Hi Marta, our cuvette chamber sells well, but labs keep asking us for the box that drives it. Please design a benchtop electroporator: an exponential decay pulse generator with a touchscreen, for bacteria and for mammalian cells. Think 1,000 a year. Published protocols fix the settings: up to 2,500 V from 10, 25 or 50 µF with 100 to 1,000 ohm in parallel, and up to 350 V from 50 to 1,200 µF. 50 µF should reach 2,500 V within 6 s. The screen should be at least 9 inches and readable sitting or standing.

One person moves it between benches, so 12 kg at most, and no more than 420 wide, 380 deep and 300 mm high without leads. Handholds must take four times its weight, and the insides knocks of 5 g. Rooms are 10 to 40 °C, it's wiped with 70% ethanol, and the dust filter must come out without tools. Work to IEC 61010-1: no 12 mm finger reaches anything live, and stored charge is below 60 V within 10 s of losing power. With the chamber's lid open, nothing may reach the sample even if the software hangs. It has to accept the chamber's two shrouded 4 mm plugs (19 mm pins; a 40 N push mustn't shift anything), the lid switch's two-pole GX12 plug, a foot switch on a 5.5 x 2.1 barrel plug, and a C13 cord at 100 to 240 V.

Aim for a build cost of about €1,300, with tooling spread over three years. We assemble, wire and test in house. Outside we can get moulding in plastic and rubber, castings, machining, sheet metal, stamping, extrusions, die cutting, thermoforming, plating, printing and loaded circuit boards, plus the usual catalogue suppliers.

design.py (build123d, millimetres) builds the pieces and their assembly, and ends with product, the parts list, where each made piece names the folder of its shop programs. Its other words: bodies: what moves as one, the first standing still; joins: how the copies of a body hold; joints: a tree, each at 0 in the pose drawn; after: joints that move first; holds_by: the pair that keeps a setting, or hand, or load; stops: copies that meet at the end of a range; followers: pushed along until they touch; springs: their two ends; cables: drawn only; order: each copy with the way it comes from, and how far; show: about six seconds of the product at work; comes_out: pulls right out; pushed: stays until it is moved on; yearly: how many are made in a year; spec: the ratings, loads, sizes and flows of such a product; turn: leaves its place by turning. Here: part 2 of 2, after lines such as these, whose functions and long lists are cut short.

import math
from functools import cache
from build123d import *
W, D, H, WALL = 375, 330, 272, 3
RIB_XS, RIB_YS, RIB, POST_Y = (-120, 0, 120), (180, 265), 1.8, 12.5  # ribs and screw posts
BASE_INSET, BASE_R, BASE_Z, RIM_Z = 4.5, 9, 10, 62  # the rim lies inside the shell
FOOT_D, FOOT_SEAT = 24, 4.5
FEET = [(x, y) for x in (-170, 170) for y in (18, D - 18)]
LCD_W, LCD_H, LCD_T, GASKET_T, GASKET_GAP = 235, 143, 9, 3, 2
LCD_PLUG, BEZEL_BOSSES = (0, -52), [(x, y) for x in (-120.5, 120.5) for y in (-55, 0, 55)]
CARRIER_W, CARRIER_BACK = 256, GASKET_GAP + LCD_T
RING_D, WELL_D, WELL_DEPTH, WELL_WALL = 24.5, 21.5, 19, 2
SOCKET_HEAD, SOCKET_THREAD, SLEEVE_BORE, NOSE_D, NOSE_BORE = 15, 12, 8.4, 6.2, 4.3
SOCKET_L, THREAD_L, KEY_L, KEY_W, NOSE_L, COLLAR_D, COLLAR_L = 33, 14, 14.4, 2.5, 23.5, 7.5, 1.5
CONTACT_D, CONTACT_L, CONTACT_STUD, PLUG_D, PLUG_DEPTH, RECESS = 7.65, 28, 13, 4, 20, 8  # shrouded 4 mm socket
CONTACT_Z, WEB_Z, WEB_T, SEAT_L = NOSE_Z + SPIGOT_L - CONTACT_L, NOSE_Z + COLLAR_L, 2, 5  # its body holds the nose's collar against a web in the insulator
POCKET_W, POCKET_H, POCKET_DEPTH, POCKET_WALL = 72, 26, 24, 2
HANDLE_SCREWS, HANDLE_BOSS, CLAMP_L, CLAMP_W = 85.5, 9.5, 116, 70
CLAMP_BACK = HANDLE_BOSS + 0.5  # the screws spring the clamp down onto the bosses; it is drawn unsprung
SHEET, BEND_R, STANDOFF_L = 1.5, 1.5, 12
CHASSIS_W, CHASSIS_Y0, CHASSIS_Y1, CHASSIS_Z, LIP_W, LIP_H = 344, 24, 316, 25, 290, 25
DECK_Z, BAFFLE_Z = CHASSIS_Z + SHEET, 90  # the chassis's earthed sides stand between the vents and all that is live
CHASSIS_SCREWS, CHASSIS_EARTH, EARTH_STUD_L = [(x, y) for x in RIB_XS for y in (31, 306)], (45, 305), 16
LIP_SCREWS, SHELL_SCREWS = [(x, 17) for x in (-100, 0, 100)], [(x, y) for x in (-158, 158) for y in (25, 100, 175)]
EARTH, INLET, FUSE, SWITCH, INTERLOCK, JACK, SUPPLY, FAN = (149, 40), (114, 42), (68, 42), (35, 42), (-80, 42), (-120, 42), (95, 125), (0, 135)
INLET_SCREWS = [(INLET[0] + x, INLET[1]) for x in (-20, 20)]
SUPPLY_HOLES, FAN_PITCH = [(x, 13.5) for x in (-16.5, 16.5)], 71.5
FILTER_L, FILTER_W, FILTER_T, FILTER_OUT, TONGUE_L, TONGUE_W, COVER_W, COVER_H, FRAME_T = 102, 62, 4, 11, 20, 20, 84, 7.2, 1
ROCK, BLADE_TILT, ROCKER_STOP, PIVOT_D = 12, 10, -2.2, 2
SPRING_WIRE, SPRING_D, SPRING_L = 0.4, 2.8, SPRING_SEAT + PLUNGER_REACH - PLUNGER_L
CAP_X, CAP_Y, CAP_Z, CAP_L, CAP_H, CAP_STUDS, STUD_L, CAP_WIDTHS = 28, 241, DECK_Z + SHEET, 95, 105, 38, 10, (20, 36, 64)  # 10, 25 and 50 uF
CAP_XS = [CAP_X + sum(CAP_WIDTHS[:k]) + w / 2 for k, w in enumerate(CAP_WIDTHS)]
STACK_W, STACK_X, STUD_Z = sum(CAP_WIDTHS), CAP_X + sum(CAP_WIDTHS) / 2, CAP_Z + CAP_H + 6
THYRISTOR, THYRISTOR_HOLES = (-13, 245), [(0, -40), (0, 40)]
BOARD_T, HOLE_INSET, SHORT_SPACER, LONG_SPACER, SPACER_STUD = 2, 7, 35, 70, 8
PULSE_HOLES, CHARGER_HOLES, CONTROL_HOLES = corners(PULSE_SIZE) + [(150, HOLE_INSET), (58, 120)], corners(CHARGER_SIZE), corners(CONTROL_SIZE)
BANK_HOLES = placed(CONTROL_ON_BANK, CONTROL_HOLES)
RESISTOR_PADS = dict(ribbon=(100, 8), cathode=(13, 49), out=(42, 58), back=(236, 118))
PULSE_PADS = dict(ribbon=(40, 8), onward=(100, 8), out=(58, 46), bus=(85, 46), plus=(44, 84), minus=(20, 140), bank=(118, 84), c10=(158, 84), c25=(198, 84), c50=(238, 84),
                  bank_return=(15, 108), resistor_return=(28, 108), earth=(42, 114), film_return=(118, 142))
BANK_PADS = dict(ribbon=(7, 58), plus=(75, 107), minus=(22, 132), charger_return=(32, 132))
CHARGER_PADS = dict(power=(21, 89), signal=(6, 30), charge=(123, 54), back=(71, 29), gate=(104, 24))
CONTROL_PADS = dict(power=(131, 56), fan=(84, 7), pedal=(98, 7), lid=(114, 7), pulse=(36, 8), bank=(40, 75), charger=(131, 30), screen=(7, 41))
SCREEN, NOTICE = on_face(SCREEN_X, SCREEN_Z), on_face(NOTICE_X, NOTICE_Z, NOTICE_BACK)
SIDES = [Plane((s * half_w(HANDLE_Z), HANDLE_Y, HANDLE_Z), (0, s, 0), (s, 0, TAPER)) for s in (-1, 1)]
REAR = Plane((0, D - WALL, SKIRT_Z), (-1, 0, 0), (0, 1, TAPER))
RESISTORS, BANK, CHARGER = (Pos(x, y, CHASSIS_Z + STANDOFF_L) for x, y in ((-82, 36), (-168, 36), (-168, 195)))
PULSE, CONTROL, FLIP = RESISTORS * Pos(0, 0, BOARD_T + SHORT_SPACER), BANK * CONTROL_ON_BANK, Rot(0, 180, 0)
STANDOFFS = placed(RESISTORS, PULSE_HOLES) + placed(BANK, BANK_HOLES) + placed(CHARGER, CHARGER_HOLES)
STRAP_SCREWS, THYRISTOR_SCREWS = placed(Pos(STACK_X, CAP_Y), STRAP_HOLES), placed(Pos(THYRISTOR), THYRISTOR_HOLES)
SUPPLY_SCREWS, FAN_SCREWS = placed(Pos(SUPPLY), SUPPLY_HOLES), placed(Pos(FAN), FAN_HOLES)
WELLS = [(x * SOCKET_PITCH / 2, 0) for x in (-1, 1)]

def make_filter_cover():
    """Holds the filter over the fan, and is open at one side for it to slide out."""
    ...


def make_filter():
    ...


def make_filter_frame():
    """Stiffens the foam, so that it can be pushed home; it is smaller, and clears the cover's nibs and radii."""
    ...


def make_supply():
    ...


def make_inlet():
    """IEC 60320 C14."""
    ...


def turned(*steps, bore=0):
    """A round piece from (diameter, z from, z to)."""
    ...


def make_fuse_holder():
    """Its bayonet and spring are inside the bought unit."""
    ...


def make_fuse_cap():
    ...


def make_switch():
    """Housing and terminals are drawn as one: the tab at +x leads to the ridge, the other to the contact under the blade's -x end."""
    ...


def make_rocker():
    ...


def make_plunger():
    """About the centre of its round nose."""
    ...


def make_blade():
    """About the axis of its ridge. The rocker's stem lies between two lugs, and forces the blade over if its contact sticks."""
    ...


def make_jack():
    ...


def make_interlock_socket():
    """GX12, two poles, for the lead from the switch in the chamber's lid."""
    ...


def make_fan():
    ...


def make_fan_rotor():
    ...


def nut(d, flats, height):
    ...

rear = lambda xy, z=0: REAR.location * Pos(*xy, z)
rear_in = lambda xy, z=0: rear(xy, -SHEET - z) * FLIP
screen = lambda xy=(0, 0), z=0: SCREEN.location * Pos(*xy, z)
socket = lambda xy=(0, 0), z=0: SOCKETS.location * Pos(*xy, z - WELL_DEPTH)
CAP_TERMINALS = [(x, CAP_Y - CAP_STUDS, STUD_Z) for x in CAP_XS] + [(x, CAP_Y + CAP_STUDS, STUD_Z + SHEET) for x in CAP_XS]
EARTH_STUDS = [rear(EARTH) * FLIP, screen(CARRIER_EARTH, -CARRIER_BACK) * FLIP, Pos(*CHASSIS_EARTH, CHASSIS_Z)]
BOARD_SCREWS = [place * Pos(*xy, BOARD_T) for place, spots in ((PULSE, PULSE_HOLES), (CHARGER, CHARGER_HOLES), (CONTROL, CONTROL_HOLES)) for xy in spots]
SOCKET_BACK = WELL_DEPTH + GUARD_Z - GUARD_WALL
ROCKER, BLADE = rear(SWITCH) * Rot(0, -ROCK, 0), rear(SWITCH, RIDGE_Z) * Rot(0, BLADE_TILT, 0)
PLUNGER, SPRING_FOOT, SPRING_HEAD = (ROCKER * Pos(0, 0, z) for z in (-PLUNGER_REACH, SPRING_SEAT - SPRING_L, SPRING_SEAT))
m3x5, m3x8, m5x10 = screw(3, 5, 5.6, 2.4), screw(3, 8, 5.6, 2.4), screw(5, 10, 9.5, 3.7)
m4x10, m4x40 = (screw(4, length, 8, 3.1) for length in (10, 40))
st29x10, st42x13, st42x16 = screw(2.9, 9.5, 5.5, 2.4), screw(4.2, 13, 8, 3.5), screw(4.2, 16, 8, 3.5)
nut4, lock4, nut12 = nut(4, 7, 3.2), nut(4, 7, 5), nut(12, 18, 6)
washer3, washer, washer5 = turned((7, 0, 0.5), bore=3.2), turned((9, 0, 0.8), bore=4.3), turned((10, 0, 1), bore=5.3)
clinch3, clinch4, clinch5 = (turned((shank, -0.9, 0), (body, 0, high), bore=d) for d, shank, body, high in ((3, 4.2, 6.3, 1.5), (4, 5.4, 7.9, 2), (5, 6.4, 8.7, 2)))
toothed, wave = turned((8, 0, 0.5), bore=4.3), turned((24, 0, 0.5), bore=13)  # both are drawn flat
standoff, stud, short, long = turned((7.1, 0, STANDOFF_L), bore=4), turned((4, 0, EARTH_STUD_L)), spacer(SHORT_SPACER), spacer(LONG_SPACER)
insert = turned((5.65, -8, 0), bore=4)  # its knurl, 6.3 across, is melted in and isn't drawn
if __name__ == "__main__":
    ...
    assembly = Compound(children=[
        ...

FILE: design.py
        rear(SUPPLY, -SHEET) * make_supply(),  # Power supply-1
        rear(INLET) * make_inlet(),  # Mains inlet-1
        rear(FUSE) * make_fuse_holder(),  # Fuse holder-1
        rear(FUSE) * make_fuse_cap(),  # Fuse cap-1
        rear(FUSE) * turned((5.2, -20, 0)),  # Fuse-1
        rear(SWITCH) * make_switch(),  # Mains switch-1
        ROCKER * make_rocker(),  # Rocker-1
        SPRING_FOOT * turned((SPRING_D, 0, SPRING_L), bore=SPRING_D - 2 * SPRING_WIRE),  # Rocker spring-1
        PLUNGER * make_plunger(),  # Rocker plunger-1
        BLADE * make_blade(),  # Contact blade-1
        rear(JACK) * make_jack(),  # Foot switch jack-1
        rear(INTERLOCK) * make_interlock_socket(),  # Interlock socket-1
        rear(FAN, -SHEET) * make_fan(),  # Fan-1
        rear(FAN, -SHEET) * make_fan_rotor(),  # Fan rotor-1
        rear(FAN) * make_filter_cover(),  # Filter cover-1
        rear(FAN) * Pos(-FILTER_OUT, 0) * make_filter(),  # Filter-1
        rear(FAN, FILTER_T) * Pos(-FILTER_OUT, 0) * make_filter_frame(),  # Filter frame-1
        *[Pos(*xy, BASE_Z - FOOT_SEAT) * FLIP * washer for xy in FEET],  # Foot washer
        *[Pos(*xy, BASE_Z - FOOT_SEAT - 0.8) * FLIP * st42x16 for xy in FEET],  # Foot screw
        *[Pos(*xy, DECK_Z) * st42x13 for xy in CHASSIS_SCREWS],  # Chassis screw
        *[Pos(x, POST_Y, RIM_Z) * FLIP * insert for x in RIB_XS],  # Insert
        *[Pos(x, POST_Y, RIM_Z - WALL) * FLIP * m4x10 for x in RIB_XS],  # Post screw
        *[rear(xy, WALL) * m4x10 for xy in SHELL_SCREWS],  # Shell screw
        *[rear_in(xy) * clinch4 for xy in SHELL_SCREWS],  # Plate nut
        *[rear(xy) * m4x10 for xy in LIP_SCREWS],  # Lip screw
        *[rear_in(xy, SHEET) * clinch4 for xy in LIP_SCREWS],  # Lip nut
        *[Pos(*xy, CHASSIS_Z) * FLIP * clinch4 for xy in STRAP_SCREWS],  # Deck nut
        *[Pos(*xy, CAP_Z + SHEET) * m4x10 for xy in STRAP_SCREWS],  # Strap screw
        *[Pos(*xy, CHASSIS_Z) * FLIP * clinch5 for xy in THYRISTOR_SCREWS],  # Thyristor nut
        *[Pos(*xy, DECK_Z + 5) * washer5 for xy in THYRISTOR_SCREWS],  # Thyristor washer
        *[Pos(*xy, DECK_Z + 6) * m5x10 for xy in THYRISTOR_SCREWS],  # Thyristor screw
        *[Pos(*xy, CHASSIS_Z) * standoff for xy in STANDOFFS],  # Standoff
        *[RESISTORS * Pos(*xy, BOARD_T) * short for xy in PULSE_HOLES],  # Short spacer
        *[BANK * Pos(*xy, BOARD_T) * long for xy in BANK_HOLES],  # Long spacer
        *[place * m4x10 for place in BOARD_SCREWS],  # Board screw
        *[screen(xy, -CARRIER_BACK - SHEET) * FLIP * st29x10 for xy in BEZEL_BOSSES],  # Bezel screw
        *[side.location * Pos(x * HANDLE_SCREWS / 2, 0, -CLAMP_BACK - SHEET) * FLIP * st29x10 for side in SIDES for x in (-1, 1)],  # Handle screw
        *[socket(xy, SOCKET_BACK) * FLIP * wave for xy in WELLS],  # Socket washer
        *[socket(xy, SOCKET_BACK - 0.5) * FLIP * nut12 for xy in WELLS],  # Socket nut
        *[socket(xy, CONTACT_Z - z) * FLIP * washer for z in (0, 0.8) for xy in WELLS],  # Contact washer
        *[socket(xy, CONTACT_Z - 1.6) * FLIP * lock4 for xy in WELLS],  # Contact nut
        *[Pos(xyz) * washer for xyz in CAP_TERMINALS],  # Terminal washer
        *[Pos(x, y, z + 0.8) * lock4 for x, y, z in CAP_TERMINALS],  # Terminal nut
        *[place * stud for place in EARTH_STUDS],  # Earth stud
        *[place * Pos(0, 0, SHEET + z) * toothed for z in (0, 3.7) for place in EARTH_STUDS],  # Earth washer
        *[place * Pos(0, 0, SHEET + 0.5 + z) * nut4 for z in (0, 3.7) for place in EARTH_STUDS],  # Earth nut
        *[rear(xy) * washer3 for xy in SUPPLY_SCREWS],  # Supply washer
        *[rear(xy, 0.5) * m3x5 for xy in SUPPLY_SCREWS],  # Supply screw
        *[rear(xy, 3) * m3x8 for xy in INLET_SCREWS],  # Inlet screw
        *[rear_in(xy) * clinch3 for xy in INLET_SCREWS],  # Inlet nut
        *[rear(xy, COVER_H) * m4x40 for xy in FAN_SCREWS],  # Fan screw
        *[rear_in(xy, 25) * lock4 for xy in FAN_SCREWS],  # Fan nut
        rear_in(FUSE) * nut12,  # Fuse holder nut-1
        rear_in(INTERLOCK) * nut12,  # Interlock nut-1
        rear_in(JACK) * nut(8, 13, 4),  # Jack nut-1
    ])

made = lambda folder, material, finish, **more: {"folder": folder, "material": material, "finish": finish, **more}
bought = lambda name, finish, grams, **more: {"bought": name, "finish": finish, "grams": grams, **more}
thread = lambda male, d, pitch, xy, z0, z1: {"male": male, "d": d, "pitch": pitch, "from": [*xy, z0], "to": [*xy, z1]}
copies = lambda name, last, first=1: [f"{name}-{k}" for k in range(first, last + 1)]
WHITE, RED, BLACK, STEEL = "#e6e7ee plastic", "#b3141f plastic", "black plastic", "galvanised steel DX51D"
ROCKER_SWITCH = f"rocker switch 250 V 6 A, 5 N, with compression spring: wire {SPRING_WIRE}, outer {SPRING_D}, free length 8.5, 8 coils, rate 2.4 N/mm"
SOCKET_THREADS = [thread(True, SOCKET_THREAD, 1, (0, 0), -WELL_WALL, -THREAD_L)]
CAP_THREADS = [thread(True, 4, 0.7, (0, y), STUD_Z - CAP_Z, STUD_Z - CAP_Z + STUD_L) for y in (-CAP_STUDS, CAP_STUDS)]
FASTENERS = {
    "ISO7045 M3x5": ("Supply screw",), "ISO7045 M3x8": ("Inlet screw",), "ISO7045 M4x40": ("Fan screw",),
    "ISO7045 M4x10": ("Post screw", "Shell screw", "Lip screw", "Strap screw", "Board screw"), "ISO7045 M5x10": ("Thyristor screw",),
    "TAPPING 2.9x9.5": ("Bezel screw", "Handle screw"), "TAPPING 4.2x13": ("Chassis screw",), "TAPPING 4.2x16": ("Foot screw",),
    "ISO4032 M4": ("Earth nut",), "ISO10511 M4": ("Contact nut", "Terminal nut", "Fan nut"),
    "ISO4035 M12x1": ("Socket nut", "Interlock nut"), "ISO4035 M12x0.75": ("Fuse holder nut",), "ISO4035 M8x1": ("Jack nut",),
    "ISO7089 M3": ("Supply washer",), "ISO7089 M4": ("Foot washer", "Contact washer", "Terminal washer"), "ISO7089 M5": ("Thyristor washer",), "DIN137 M12": ("Socket washer",),
    "CLINCH M3": ("Inlet nut",), "CLINCH M4": ("Plate nut", "Lip nut", "Deck nut"), "CLINCH M5": ("Thyristor nut",),
    "STANDOFF M4x12": ("Standoff",), "STUD M4x16": ("Earth stud",), "JACK 5.5x2.1": ("Foot switch jack",)}


def wire(colour, d, start, *way):
    """A lead from one terminal through points to another; a terminal's z axis points out of it."""
    *points, end = way
    spots = [start.position, *map(Vector, points), end.position]
    ways = [start.z_axis.direction, *((b - a).normalized() for a, b in zip(spots, spots[2:])), -end.z_axis.direction]
    return {"d": d, "finish": f"{colour} rubber", "through": [["case", list(p), list(w)] for p, w in zip(spots, ways)]}


def act(name, move, grip, at, by, *curve, hold="Shell-1", source="usual for such a part"):
    """What a user does, with the force or torque along its way."""
    return {"act": name, **move, "from": curve[0][0], "to": curve[-1][0], "grip": grip, "at": list(at.position), "hold": hold, "by": by, "curve": list(curve), "source": source}


def put(names, way, travel=30):
    return {"put": names.split(", ") if isinstance(names, str) else names, "from": list(way), "travel": travel}


earthing = lambda k, way: [put(f"Earth {name}-{n}", way) for n in (k, k + len(EARTH_STUDS)) for name in ("washer", "nut")]
pads = lambda place, table: {name: place * Pos(*xy, BOARD_T) for name, xy in table.items()}
resistors, pulse, bank, charger, control = map(pads, (RESISTORS, PULSE, BANK, CHARGER, CONTROL), (RESISTOR_PADS, PULSE_PADS, BANK_PADS, CHARGER_PADS, CONTROL_PADS))
clamped = lambda board, side, turn=0: board["power"] * Rot(0, 0, turn) * Pos(side, 4.5, 4) * Rot(-90, 0, 0)
tab = lambda xy, x, y, depth: rear((xy[0] + x, xy[1] + y), -depth) * FLIP
live, neutral, earth, minus_1, minus_2, plus_1, plus_2 = (tab(SUPPLY, 9.5 * k, -57.5, SHEET + 18) for k in range(3, -4, -1))
anode, cathode, gate, gate_return = (Pos(*THYRISTOR, DECK_Z) * Pos(xyz) for xyz in ((0, -20, 30), (0, 3, 30), (-8, 27, 33), (8, 27, 33)))
red_out, black_out = (socket(xy, CONTACT_Z - CONTACT_STUD) * FLIP for xy in WELLS)
cap_studs = [Pos(x, y, STUD_Z + STUD_L) for x, y, _ in CAP_TERMINALS]
plate_earth, carrier_earth, chassis_earth = (place * Pos(0, 0, EARTH_STUD_L) for place in EARTH_STUDS)
ABOVE, BELOW, FRONT, BACK = Vector(0, 0, 1), Vector(0, 0, -1), Vector(0, -1, 0), Vector(0, 1, 0)
FACE_OUT, REAR_OUT, LEFT, RIGHT = SCREEN.z_dir, REAR.z_dir, SIDES[0].z_dir, SIDES[1].z_dir
MOUTH, GRIP = socket(WELLS[0], CONTACT_Z + CONTACT_L), SIDES[0].location * Pos(0, POCKET_H / 2, -POCKET_DEPTH / 2)
CLICK_BY, CLICK = ["Rocker spring-1", ["Rocker plunger-1", "Contact blade-1"]], [[0, 5], [9, 3.5], [15, -0.3], [23, -1.2], [2 * ROCK, 4]]
spot = lambda place: list(place.position)

product = {
    "name": "Exponential decay wave electroporator with touchscreen",
    "yearly": 1000,
    "pieces": {
        "Shell": made("shell", "PC-ABS V0", WHITE),
        "Base": made("base", "PC-ABS V0", RED),
        "Bezel": made("bezel", "PC-ABS V0", RED),
        "Handle": made("handle", "PC-ABS V0", RED),
        "Foot": made("foot", "rubber EPDM", "black rubber"),
        "Socket panel": made("socket_panel", "PC V0", "#a9abb3 plastic"),
        "Socket guard": made("socket_guard", "PC V0", "#a9abb3 plastic"),
        "Red ring": made("ring", "PC V0", RED),
        "Black ring": made("ring", "PC V0", BLACK),
        "Red insulator": made("insulator", "PA6-GF30 V0", RED, threads=SOCKET_THREADS),
        "Black insulator": made("insulator", "PA6-GF30 V0", BLACK, threads=SOCKET_THREADS),
        "Red nose": made("nose", "PVC", RED),
        "Black nose": made("nose", "PVC", BLACK),
        "Socket contact": made("contact", "brass C360", "nickel", threads=[thread(True, 4, 0.7, (0, 0), -1.1, -CONTACT_STUD)]),
        "Filter cover": made("filter_cover", "PC-ABS V0", BLACK),
        "Chassis": made("chassis", STEEL, "zinc steel"),
        "Rear plate": made("rear_plate", STEEL, "zinc steel"),
        "Screen carrier": made("carrier", STEEL, "zinc steel"),
        "Handle clamp": made("handle_clamp", STEEL, "zinc steel"),
        "Capacitor strap": made("strap", STEEL, "zinc steel"),
        "Capacitor tray": made("tray", STEEL, "zinc steel"),
        "Bus bar": made("bus_bar", "copper", "tin"),
        "Barrier": made("barrier", "PC V0", BLACK),
        "Notice panel": made("notice_panel", "PC", "#d5d7e0 plastic"),
        "Gasket": made("gasket", "foam", "black foam"),
        "Bezel seal": made("bezel_seal", "foam", "black foam"),
        "Strap pad": made("strap_pad", "foam", "black foam"),
        "Filter": made("filter", "foam", "dark grey foam"),
        "Filter frame": made("filter_frame", "PC V0", BLACK),
        "Resistor board": made("resistor_board", "FR4", "green plastic"),
        "Pulse board": made("pulse_board", "FR4", "green plastic"),
        "Bank board": made("bank_board", "FR4", "green plastic"),
        "Charger board": made("charger_board", "FR4", "green plastic"),
        "Control board": made("control_board", "FR4", "green plastic"),
        "Touchscreen": bought("10.1 inch capacitive touchscreen display, serial, 24 V 6 W", "#8fa9bf plastic", 480),
        "Power supply": bought("caged power supply, 100 to 240 V in, 24 V 100 W out", "aluminium", 340, threads=[thread(False, 3, 0.5, xy, 0, -3.5) for xy in SUPPLY_HOLES]),
        "Mains inlet": bought("IEC C14 mains inlet 250 V 10 A", BLACK, 12),
        "Fuse holder": bought("bayonet panel fuse holder 5 x 20, 250 V", BLACK, 6, threads=[thread(True, 12, 0.75, (0, 0), 0, -12)]),
        "Fuse cap": bought("bayonet panel fuse holder 5 x 20, 250 V", BLACK, 2),
        "Fuse": bought("fuse 5 x 20, 2.5 A time-delay, 250 V", "clear", 1),
        "Mains switch": bought(ROCKER_SWITCH, BLACK, 4),
        "Rocker": bought(ROCKER_SWITCH, RED, 1),
        "Rocker spring": bought(ROCKER_SWITCH, "steel", 0.07, material="spring steel"),
        "Rocker plunger": bought(ROCKER_SWITCH, WHITE, 0.04, material="PA6 V0"),
        "Contact blade": bought(ROCKER_SWITCH, "silver", 0.2, material="brass C260"),
        "Interlock socket": bought("GX12 panel socket, 2 poles, 24 V", "nickel", 8, threads=[thread(True, 12, 1, (0, 0), 0, -9)]),
        "Fan": bought("fan 80 x 25, 24 V 2 W", BLACK, 55),
        "Fan rotor": bought("fan 80 x 25, 24 V 2 W", BLACK, 25),
        "Thyristor": bought("thyristor module 3600 V, 2 kA surge, insulated base", "light grey plastic", 170),
        **{name: bought(f"pulse film capacitor {uf} uF 3600 V with bleeder", "#d8d2b8 plastic", 12 * width, threads=CAP_THREADS)
           for name, uf, width in zip(("Small capacitor", "Middle capacitor", "Large capacitor"), (10, 25, 50), CAP_WIDTHS)},
        "Insert": bought("heat-set insert M4 x 8, for a 5.6 hole", "brass", 1, threads=[thread(False, 4, 0.7, (0, 0), 0, -8)]),
        "Earth washer": bought("toothed lock washer DIN 6797 A 4.3", "zinc steel", 0.2),
        **{name: bought(f"hexagon spacer M4 x {length}, male and female", "zinc steel", 0.3 * length, threads=[thread(True, 4, 0.7, (0, 0), 0, -SPACER_STUD), thread(False, 4, 0.7, (0, 0), length, length - 10)])
           for name, length in (("Short spacer", SHORT_SPACER), ("Long spacer", LONG_SPACER))},
        **{name: {"bought": size} for size, names in FASTENERS.items() for name in names}},
    "bodies": {"case": ["Base-1"], "rocker": ["Rocker-1", "Rocker spring-1"], "plunger": ["Rocker plunger-1"], "blade": ["Contact blade-1"],
               "rotor": ["Fan rotor-1"], "filter": ["Filter-1", "Filter frame-1"], "fuse cap": ["Fuse cap-1", "Fuse-1"]},
    "joins": [
        *([name, "Chassis-1", "press"] for name in copies("Standoff", len(STANDOFFS)) + copies("Deck nut", 4) + copies("Thyristor nut", 2) + copies("Lip nut", 3) + ["Earth stud-3"]),
        *([name, "Rear plate-1", "press"] for name in copies("Plate nut", 6) + copies("Inlet nut", 2) + ["Earth stud-1"]),
        ["Earth stud-2", "Screen carrier-1", "press"],
        *([name, "Shell-1", "press"] for name in copies("Insert", 3)),  # knurled, and melted in
        ["Notice panel-1", "Shell-1", "glue"], ["Red ring-1", "Socket panel-1", "glue"], ["Black ring-1", "Socket panel-1", "glue"],
        ["Socket contact-1", "Red insulator-1", "press"], ["Socket contact-2", "Black insulator-1", "press"], ["Bezel seal-1", "Shell-1", "glue"], ["Filter-1", "Filter frame-1", "glue"],
        ["Bezel-1", "Shell-1", "snap"], ["Gasket-1", "Bezel-1", "glue"], ["Barrier-1", "Chassis-1", "glue"], ["Strap pad-1", "Capacitor strap-1", "glue"],
        ["Mains switch-1", "Rear plate-1", "snap"], ["Fuse-1", "Fuse cap-1", "press"]],  # a spring clip in the cap grips the fuse, which pulls out by hand
    "joints": [
        {"name": "power", "type": "hinge", "on": "case", "moves": "rocker", "at": spot(rear(SWITCH)), "axis": list(REAR.y_dir), "range": [0, 2 * ROCK], "holds_by": ["Rocker plunger-1", "Contact blade-1"]},
        {"name": "plunger", "type": "slide", "on": "rocker", "moves": "plunger", "at": spot(PLUNGER), "axis": list(ROCKER.z_axis.direction), "range": [0, 0.6]},
        {"name": "blade", "type": "hinge", "on": "case", "moves": "blade", "at": spot(BLADE), "axis": list(-REAR.y_dir), "range": [0, 2 * BLADE_TILT]},
        {"name": "fan", "type": "hinge", "on": "case", "moves": "rotor", "at": spot(rear(FAN)), "axis": list(REAR_OUT)},
        {"name": "filter", "type": "slide", "on": "case", "moves": "filter", "at": spot(rear(FAN)), "axis": [1, 0, 0], "range": [0, COVER_W], "comes_out": True, "holds_by": ["Filter-1", "Filter cover-1"]},
        {"name": "fuse", "type": "turn-slide", "on": "case", "moves": "fuse cap", "at": spot(rear(FUSE)), "axis": list(REAR_OUT), "range": {"turn": [0, 90], "slide": [0, 30]}, "after": {"fuse.turn": 90}, "comes_out": True, "holds_by": ["Fuse cap-1", "Fuse holder-1"]}],
    "stops": [{"joint": joint, "at": at, "between": [copy, "Mains switch-1"]}
              for joint, copy, swing in (("power", "Rocker-1", ROCK), ("blade", "Contact blade-1", BLADE_TILT)) for at in (0, 2 * swing)],
    "followers": [{"joint": "blade", "between": ["Contact blade-1", "Rocker-1"], "pushed": True},
                  {"joint": "plunger", "between": ["Rocker plunger-1", "Contact blade-1"], "toward": -1}],
    "springs": [{"copy": "Rocker spring-1", "from": ["rocker", spot(SPRING_HEAD)], "to": ["plunger", spot(SPRING_FOOT)]}],
    "cables": [  # each ends on its tab, plug or stud, without its lug, locking receptacle or ties
        # Mains: inlet, fuse, switch, supply
        wire("brown", 2.5, tab(INLET, -7, -2, 24), (-98, 295, 72), (-72, 289, 72), tab(FUSE, 0, 0, 32)),
        wire("brown", 2.5, rear(FUSE, -18) * Pos(0, 5.7) * Rot(-90, 0, 0), (-54, 298, 76), tab(SWITCH, 3.5, 0, 18)),
        wire("brown", 2.5, tab(SWITCH, -3.5, 0, 18), (-45, 288, 80), (-110, 284, 84), live),
        wire("blue", 2.5, tab(INLET, 7, -2, 24), (-120, 292, 74), neutral),
        # Earth: the inlet's lead alone under the first nut; on to supply, chassis and the pulse's return
        wire("#9acd32", 3, tab(INLET, 0, 2, 24), (-132, 295, 68), plate_earth),
        wire("#9acd32", 3, earth, (-135, 286, 86), plate_earth),
        wire("#9acd32", 3, plate_earth, (-138, 306, 46), (-90, 302, 44), (10, 302, 52), chassis_earth),
        wire("#9acd32", 3, pulse["earth"], (-28, 172, 108), (12, 215, 96), (16, 290, 72), chassis_earth),
        # 24 V
        wire("red", 2.5, plus_1, (-96, 276, 98), (-128, 274, 80), (-140, 294, 56), clamped(charger, 2.5)),
        wire("black", 2.5, minus_1, (-108, 266, 104), (-140, 270, 84), (-150, 294, 58), clamped(charger, -2.5)),
        wire("red", 2, plus_2, (-85, 262, 112), (-122, 226, 120), clamped(control, 2.5, -90)),
        wire("black", 2, minus_2, (-95, 258, 108), (-134, 226, 122), clamped(control, -2.5, -90)),
        # Signals, fan, foot switch and lid switch: each ribbon or pair is drawn as one round cable
        wire("grey", 5, control["pulse"], (-84, 76, 134), (-52, 48, 104), pulse["ribbon"]),
        wire("grey", 4, pulse["onward"], (18, 37, 93), (18, 29, 75), (18, 38, 58), resistors["ribbon"]),
        wire("grey", 4, control["bank"], (-168, 94, 128), (-174, 94, 110), (-163, 94, 88), bank["ribbon"]),
        wire("grey", 3.5, control["charger"], (-128, 200, 146), (-156, 216, 136), (-162, 222, 92), charger["signal"]),
        wire("black", 3, control["fan"], (-88, 170, 160), (-40, 262, 196), tab(FAN, 0, 39, SHEET + 25)),
        wire("black", 3, control["pedal"], (-90, 200, 165), (-30, 282, 212), (90, 302, 205), (122, 303, 110), tab(JACK, 0, 0, 13)),
        wire("black", 3, control["lid"], (-92, 212, 160), (-30, 288, 206), (72, 304, 196), (82, 303, 110), tab(INTERLOCK, 0, 0, 14)),
        # High voltage, in 5 kV silicone wire
        *(wire("red", 4, cap_studs[k], (CAP_XS[k] + 16, 178, 162), (CAP_XS[k] + 42, 142, 122), pulse[name]) for k, name in enumerate(("c10", "c25", "c50"))),
        wire("black", 4, cap_studs[3], (18, 252, 158), (20, 192, 122), pulse["film_return"]),
        wire("red", 4, bank["plus"], (-88, 140, 92), (-66, 134, 112), (10, 124, 114), pulse["bank"]),
        wire("black", 4, bank["minus"], (-136, 166, 90), (-88, 156, 98), pulse["bank_return"]),
        wire("black", 4, bank["charger_return"], (-131, 188, 76), (-106, 212, 72), charger["back"]),
        wire("red", 4, charger["charge"], (-32, 238, 76), anode),
        wire("red", 4, pulse["bus"], (2, 104, 124), (-14, 185, 124), anode),
        wire("red", 4, cathode, (-28, 228, 86), (-52, 190, 65), (-66, 145, 67), (-70, 88, 66), resistors["cathode"]),
        wire("red", 4, resistors["out"], (-48, 72, 60), (-86, 66, 70), (-80, 74, 102), (-40, 84, 114), pulse["out"]),
        wire("black", 4, resistors["back"], (142, 164, 66), (0, 170, 64), (-46, 190, 68), (-52, 178, 98), pulse["resistor_return"]),
        wire("yellow", 3, charger["gate"] * Pos(2, 0), (-46, 246, 94), gate),
        wire("red", 3, charger["gate"] * Pos(-2, 0), (-46, 254, 104), gate_return),
        # The four leads to the shell are looped, so that it lifts clear and lies on its face before the base
        wire("#9acd32", 3, plate_earth, (-160, 280, 120), (-135, 265, 240), (-20, 255, 252), (-20, 160, 250), (-115, 125, 225), carrier_earth),
        wire("grey", 3.5, control["screen"], (-120, 90, 170), (-105, 170, 215), (-62, 160, 210), (-46, 84, 140), screen(LCD_PLUG, -CARRIER_BACK - 6) * FLIP),
        wire("red", 4, pulse["plus"], (-32, 138, 145), (0, 212, 212), (78, 212, 220), (108, 150, 176), red_out),
        wire("black", 4, pulse["minus"], (-54, 182, 150), (-8, 232, 222), (88, 232, 218), (142, 166, 182), black_out)],
    "order": [  # the wiring goes in before the shell is lowered, and has no steps here
        put("Base-1", ABOVE), put(copies("Foot", 4), BELOW), put(copies("Foot washer", 4), BELOW), put(copies("Foot screw", 4), BELOW),
        {"group": "chassis", "steps": [
            put("Chassis-1", ABOVE), put(copies("Standoff", len(STANDOFFS)) + copies("Deck nut", 4) + copies("Thyristor nut", 2) + ["Earth stud-3"], BELOW),
            put(copies("Lip nut", 3), -REAR_OUT, 10), *earthing(3, ABOVE)]},
        put("@chassis", ABOVE, 60), put(copies("Chassis screw", 6), ABOVE, 80), put("Barrier-1", ABOVE, 80),
        put("Resistor board-1, Bank board-1, Charger board-1, Thyristor-1", ABOVE, 80), put(copies("Thyristor washer", 2), ABOVE, 80),
        put(copies("Short spacer", len(PULSE_HOLES)) + copies("Long spacer", len(BANK_HOLES)) + copies("Thyristor screw", 2), ABOVE, 80),
        put("Pulse board-1, Control board-1", ABOVE), put(copies("Board screw", len(BOARD_SCREWS)), ABOVE, 90),
        put("Capacitor tray-1", ABOVE, 90), put("Small capacitor-1", ABOVE, 90), put("Middle capacitor-1", ABOVE, 130), put("Large capacitor-1", ABOVE, 130),
        {"group": "strap", "steps": [put("Capacitor strap-1", ABOVE), put("Strap pad-1", BELOW, 120)]},
        put("@strap", ABOVE, 130), put(copies("Strap screw", 4), ABOVE, 140), put("Bus bar-1", ABOVE), put(copies("Terminal washer", 6), ABOVE), put(copies("Terminal nut", 6), ABOVE),
        {"group": "rear", "steps": [
            put("Rear plate-1", REAR_OUT), put(copies("Plate nut", 6) + copies("Inlet nut", 2), -REAR_OUT), put("Earth stud-1", REAR_OUT),
            *earthing(1, -REAR_OUT),
            put("Mains inlet-1, Mains switch-1, Rocker-1, Rocker spring-1, Rocker plunger-1, Contact blade-1, Fuse holder-1, Interlock socket-1, Foot switch jack-1", REAR_OUT, 40),
            put(copies("Inlet screw", 2), REAR_OUT), put("Fuse holder nut-1, Interlock nut-1, Jack nut-1", -REAR_OUT, 40),
            {"group": "fuse", "steps": [put("Fuse cap-1", REAR_OUT), put("Fuse-1", -REAR_OUT)]}, put("@fuse", REAR_OUT, 40),
            put("Power supply-1, Fan-1, Fan rotor-1", -REAR_OUT, 40), put(copies("Supply washer", 2), REAR_OUT), put(copies("Supply screw", 2), REAR_OUT),
            put("Filter cover-1", REAR_OUT), put(copies("Fan screw", 4), REAR_OUT, 50), put(copies("Fan nut", 4), -REAR_OUT)]},
        put("@rear", REAR_OUT, 50), put(copies("Lip screw", 3), REAR_OUT),
        {"group": "top", "steps": [
            put("Shell-1", ABOVE), put(copies("Insert", 3), BELOW, 60), put("Notice panel-1", FACE_OUT, 60),
            put("Bezel seal-1", FACE_OUT, 60), put("Bezel-1", FACE_OUT, 60), put("Gasket-1", -FACE_OUT, 40), put("Touchscreen-1", -FACE_OUT, 40),
            {"group": "carrier", "steps": [put("Screen carrier-1", FACE_OUT), put("Earth stud-2", FACE_OUT), *earthing(2, -FACE_OUT)]},
            put("@carrier", -FACE_OUT, 40), put(copies("Bezel screw", 6), -FACE_OUT),
            put("Handle-1", LEFT, 40), put("Handle-2", RIGHT, 40), put("Handle clamp-1", -LEFT, 40), put("Handle clamp-2", -RIGHT, 40),
            put(copies("Handle screw", 2), -LEFT), put(copies("Handle screw", 4, 3), -RIGHT),
            {"group": "red socket", "steps": [put("Red insulator-1", FRONT), put("Red nose-1", BACK, 40), put("Socket contact-1", BACK), put("Contact washer-1", BACK), put("Contact washer-3", BACK), put("Contact nut-1", BACK)]},
            {"group": "black socket", "steps": [put("Black insulator-1", FRONT), put("Black nose-1", BACK, 40), put("Socket contact-2", BACK), put("Contact washer-2", BACK), put("Contact washer-4", BACK), put("Contact nut-2", BACK)]},
            put("Socket panel-1", FRONT, 60), put("Red ring-1, Black ring-1", FRONT, 40), put("Socket guard-1", BACK, 40),
            put("@red socket", FRONT, 100), put("@black socket", FRONT, 100), put(copies("Socket washer", 2), BACK, 55), put(copies("Socket nut", 2), BACK, 55)]},
        put("@top", ABOVE, 220), put(copies("Shell screw", 6), REAR_OUT), put(copies("Post screw", 3), BELOW, 70),
        {"group": "filter", "steps": [put("Filter-1", REAR_OUT), put("Filter frame-1", REAR_OUT)]}, put("@filter", (1, 0, 0), COVER_W)],
    "show": [{"move": {"power": 2 * ROCK}, "seconds": 1}, {"light": True, "seconds": 1}, {"move": {"fan": 2160}, "seconds": 4, "steady": True}],
    "spec": {
        "size": [378, 338, H], "grams": 10200, "volts": 230, "watts": 110, "ip": 20,
        "mates": [["Socket contact-1", "4 mm socket"]], "meets": ["ethanol"], "range_c": [10, 40],
        "loads": [{"on": "Handle-1", "newtons": 200, "way": [0, 0, 1], "at": spot(GRIP)},  # four times the weight, on two handles
                  {"on": "Socket contact-1", "newtons": 40, "way": [0, 1, 0], "at": spot(MOUTH)}],
        "acts": [
            act("lift by the pockets", {"mate": "bench"}, "Handle-1", GRIP, ["weight"], [0, 0], [1, 100], [100, 100], hold="Handle-2", source="worked"),
            act("push in the mains cord", {"mate": "IEC C13 connector"}, "Mains inlet-1", rear(INLET), ["contact springs of the connector"], [0, 0], [4, 1], [7, 32], [15, 26], [16, 40]),
            act("push in the foot switch plug", {"mate": "5.5 x 2.1 barrel plug"}, "Foot switch jack-1", rear(JACK), ["leaf of the bought jack"], [0, 0], [3, 10], [8, 7], [9, 12]),
            act("push in a chamber lead", {"mate": "4 mm plug"}, "Socket contact-1", MOUTH, ["lantern spring of the plug"], [0, 0], [9, 1], [13, 16], [16, 12], [18, 12], [19, 20]),
            act("push in the lid switch plug", {"mate": "GX12 plug"}, "Interlock socket-1", rear(INTERLOCK, 8), ["contact springs of the plug"], [0, 0], [3, 1], [5, 6], [7, 5], [8, 10]),
            act("switch on", {"joint": "power"}, "Rocker-1", ROCKER * Pos(6, 0, 4.7), CLICK_BY, *CLICK, source="worked"),
            act("key press on the screen", {"mate": "fingertip"}, "Touchscreen-1", screen(z=-GASKET_GAP), ["cover glass on its carrier"], [0, 0], [0.1, 2]),
            act("pull a chamber lead", {"mate": "4 mm plug"}, "Socket contact-1", MOUTH, ["lantern spring of the plug"], [19, 14], [17, 12], [13, 11], [9, 1], [0, 0]),
            act("switch off", {"joint": "power"}, "Rocker-1", ROCKER * Pos(-6, 0, 4.7), CLICK_BY, *([2 * ROCK - at, force] for at, force in CLICK), source="worked"),
            act("pull out the filter", {"joint": "filter"}, "Filter-1", rear(FAN) * Pos(6 - FILTER_OUT - FILTER_L / 2, TONGUE_W / 2, FILTER_T - 0.5), [["Filter-1", "Filter cover-1"]], [0, 1], [3, 0.8], [38, 0.8], [44, 0.1], [COVER_W, 0], source="worked"),
            act("turn the fuse cap", {"joint": "fuse.turn"}, "Fuse cap-1", rear(FUSE, 8) * Pos(6, 0), ["bayonet and spring of the bought holder"], [0, 30], [15, 90], [30, 40], [90, 40]),
            act("pull the fuse", {"joint": "fuse.slide"}, "Fuse cap-1", rear(FUSE, 8), ["contact spring of the bought holder"], [0, 3], [4, 2], [6, 0.1], [30, 0.1])],
    },
}
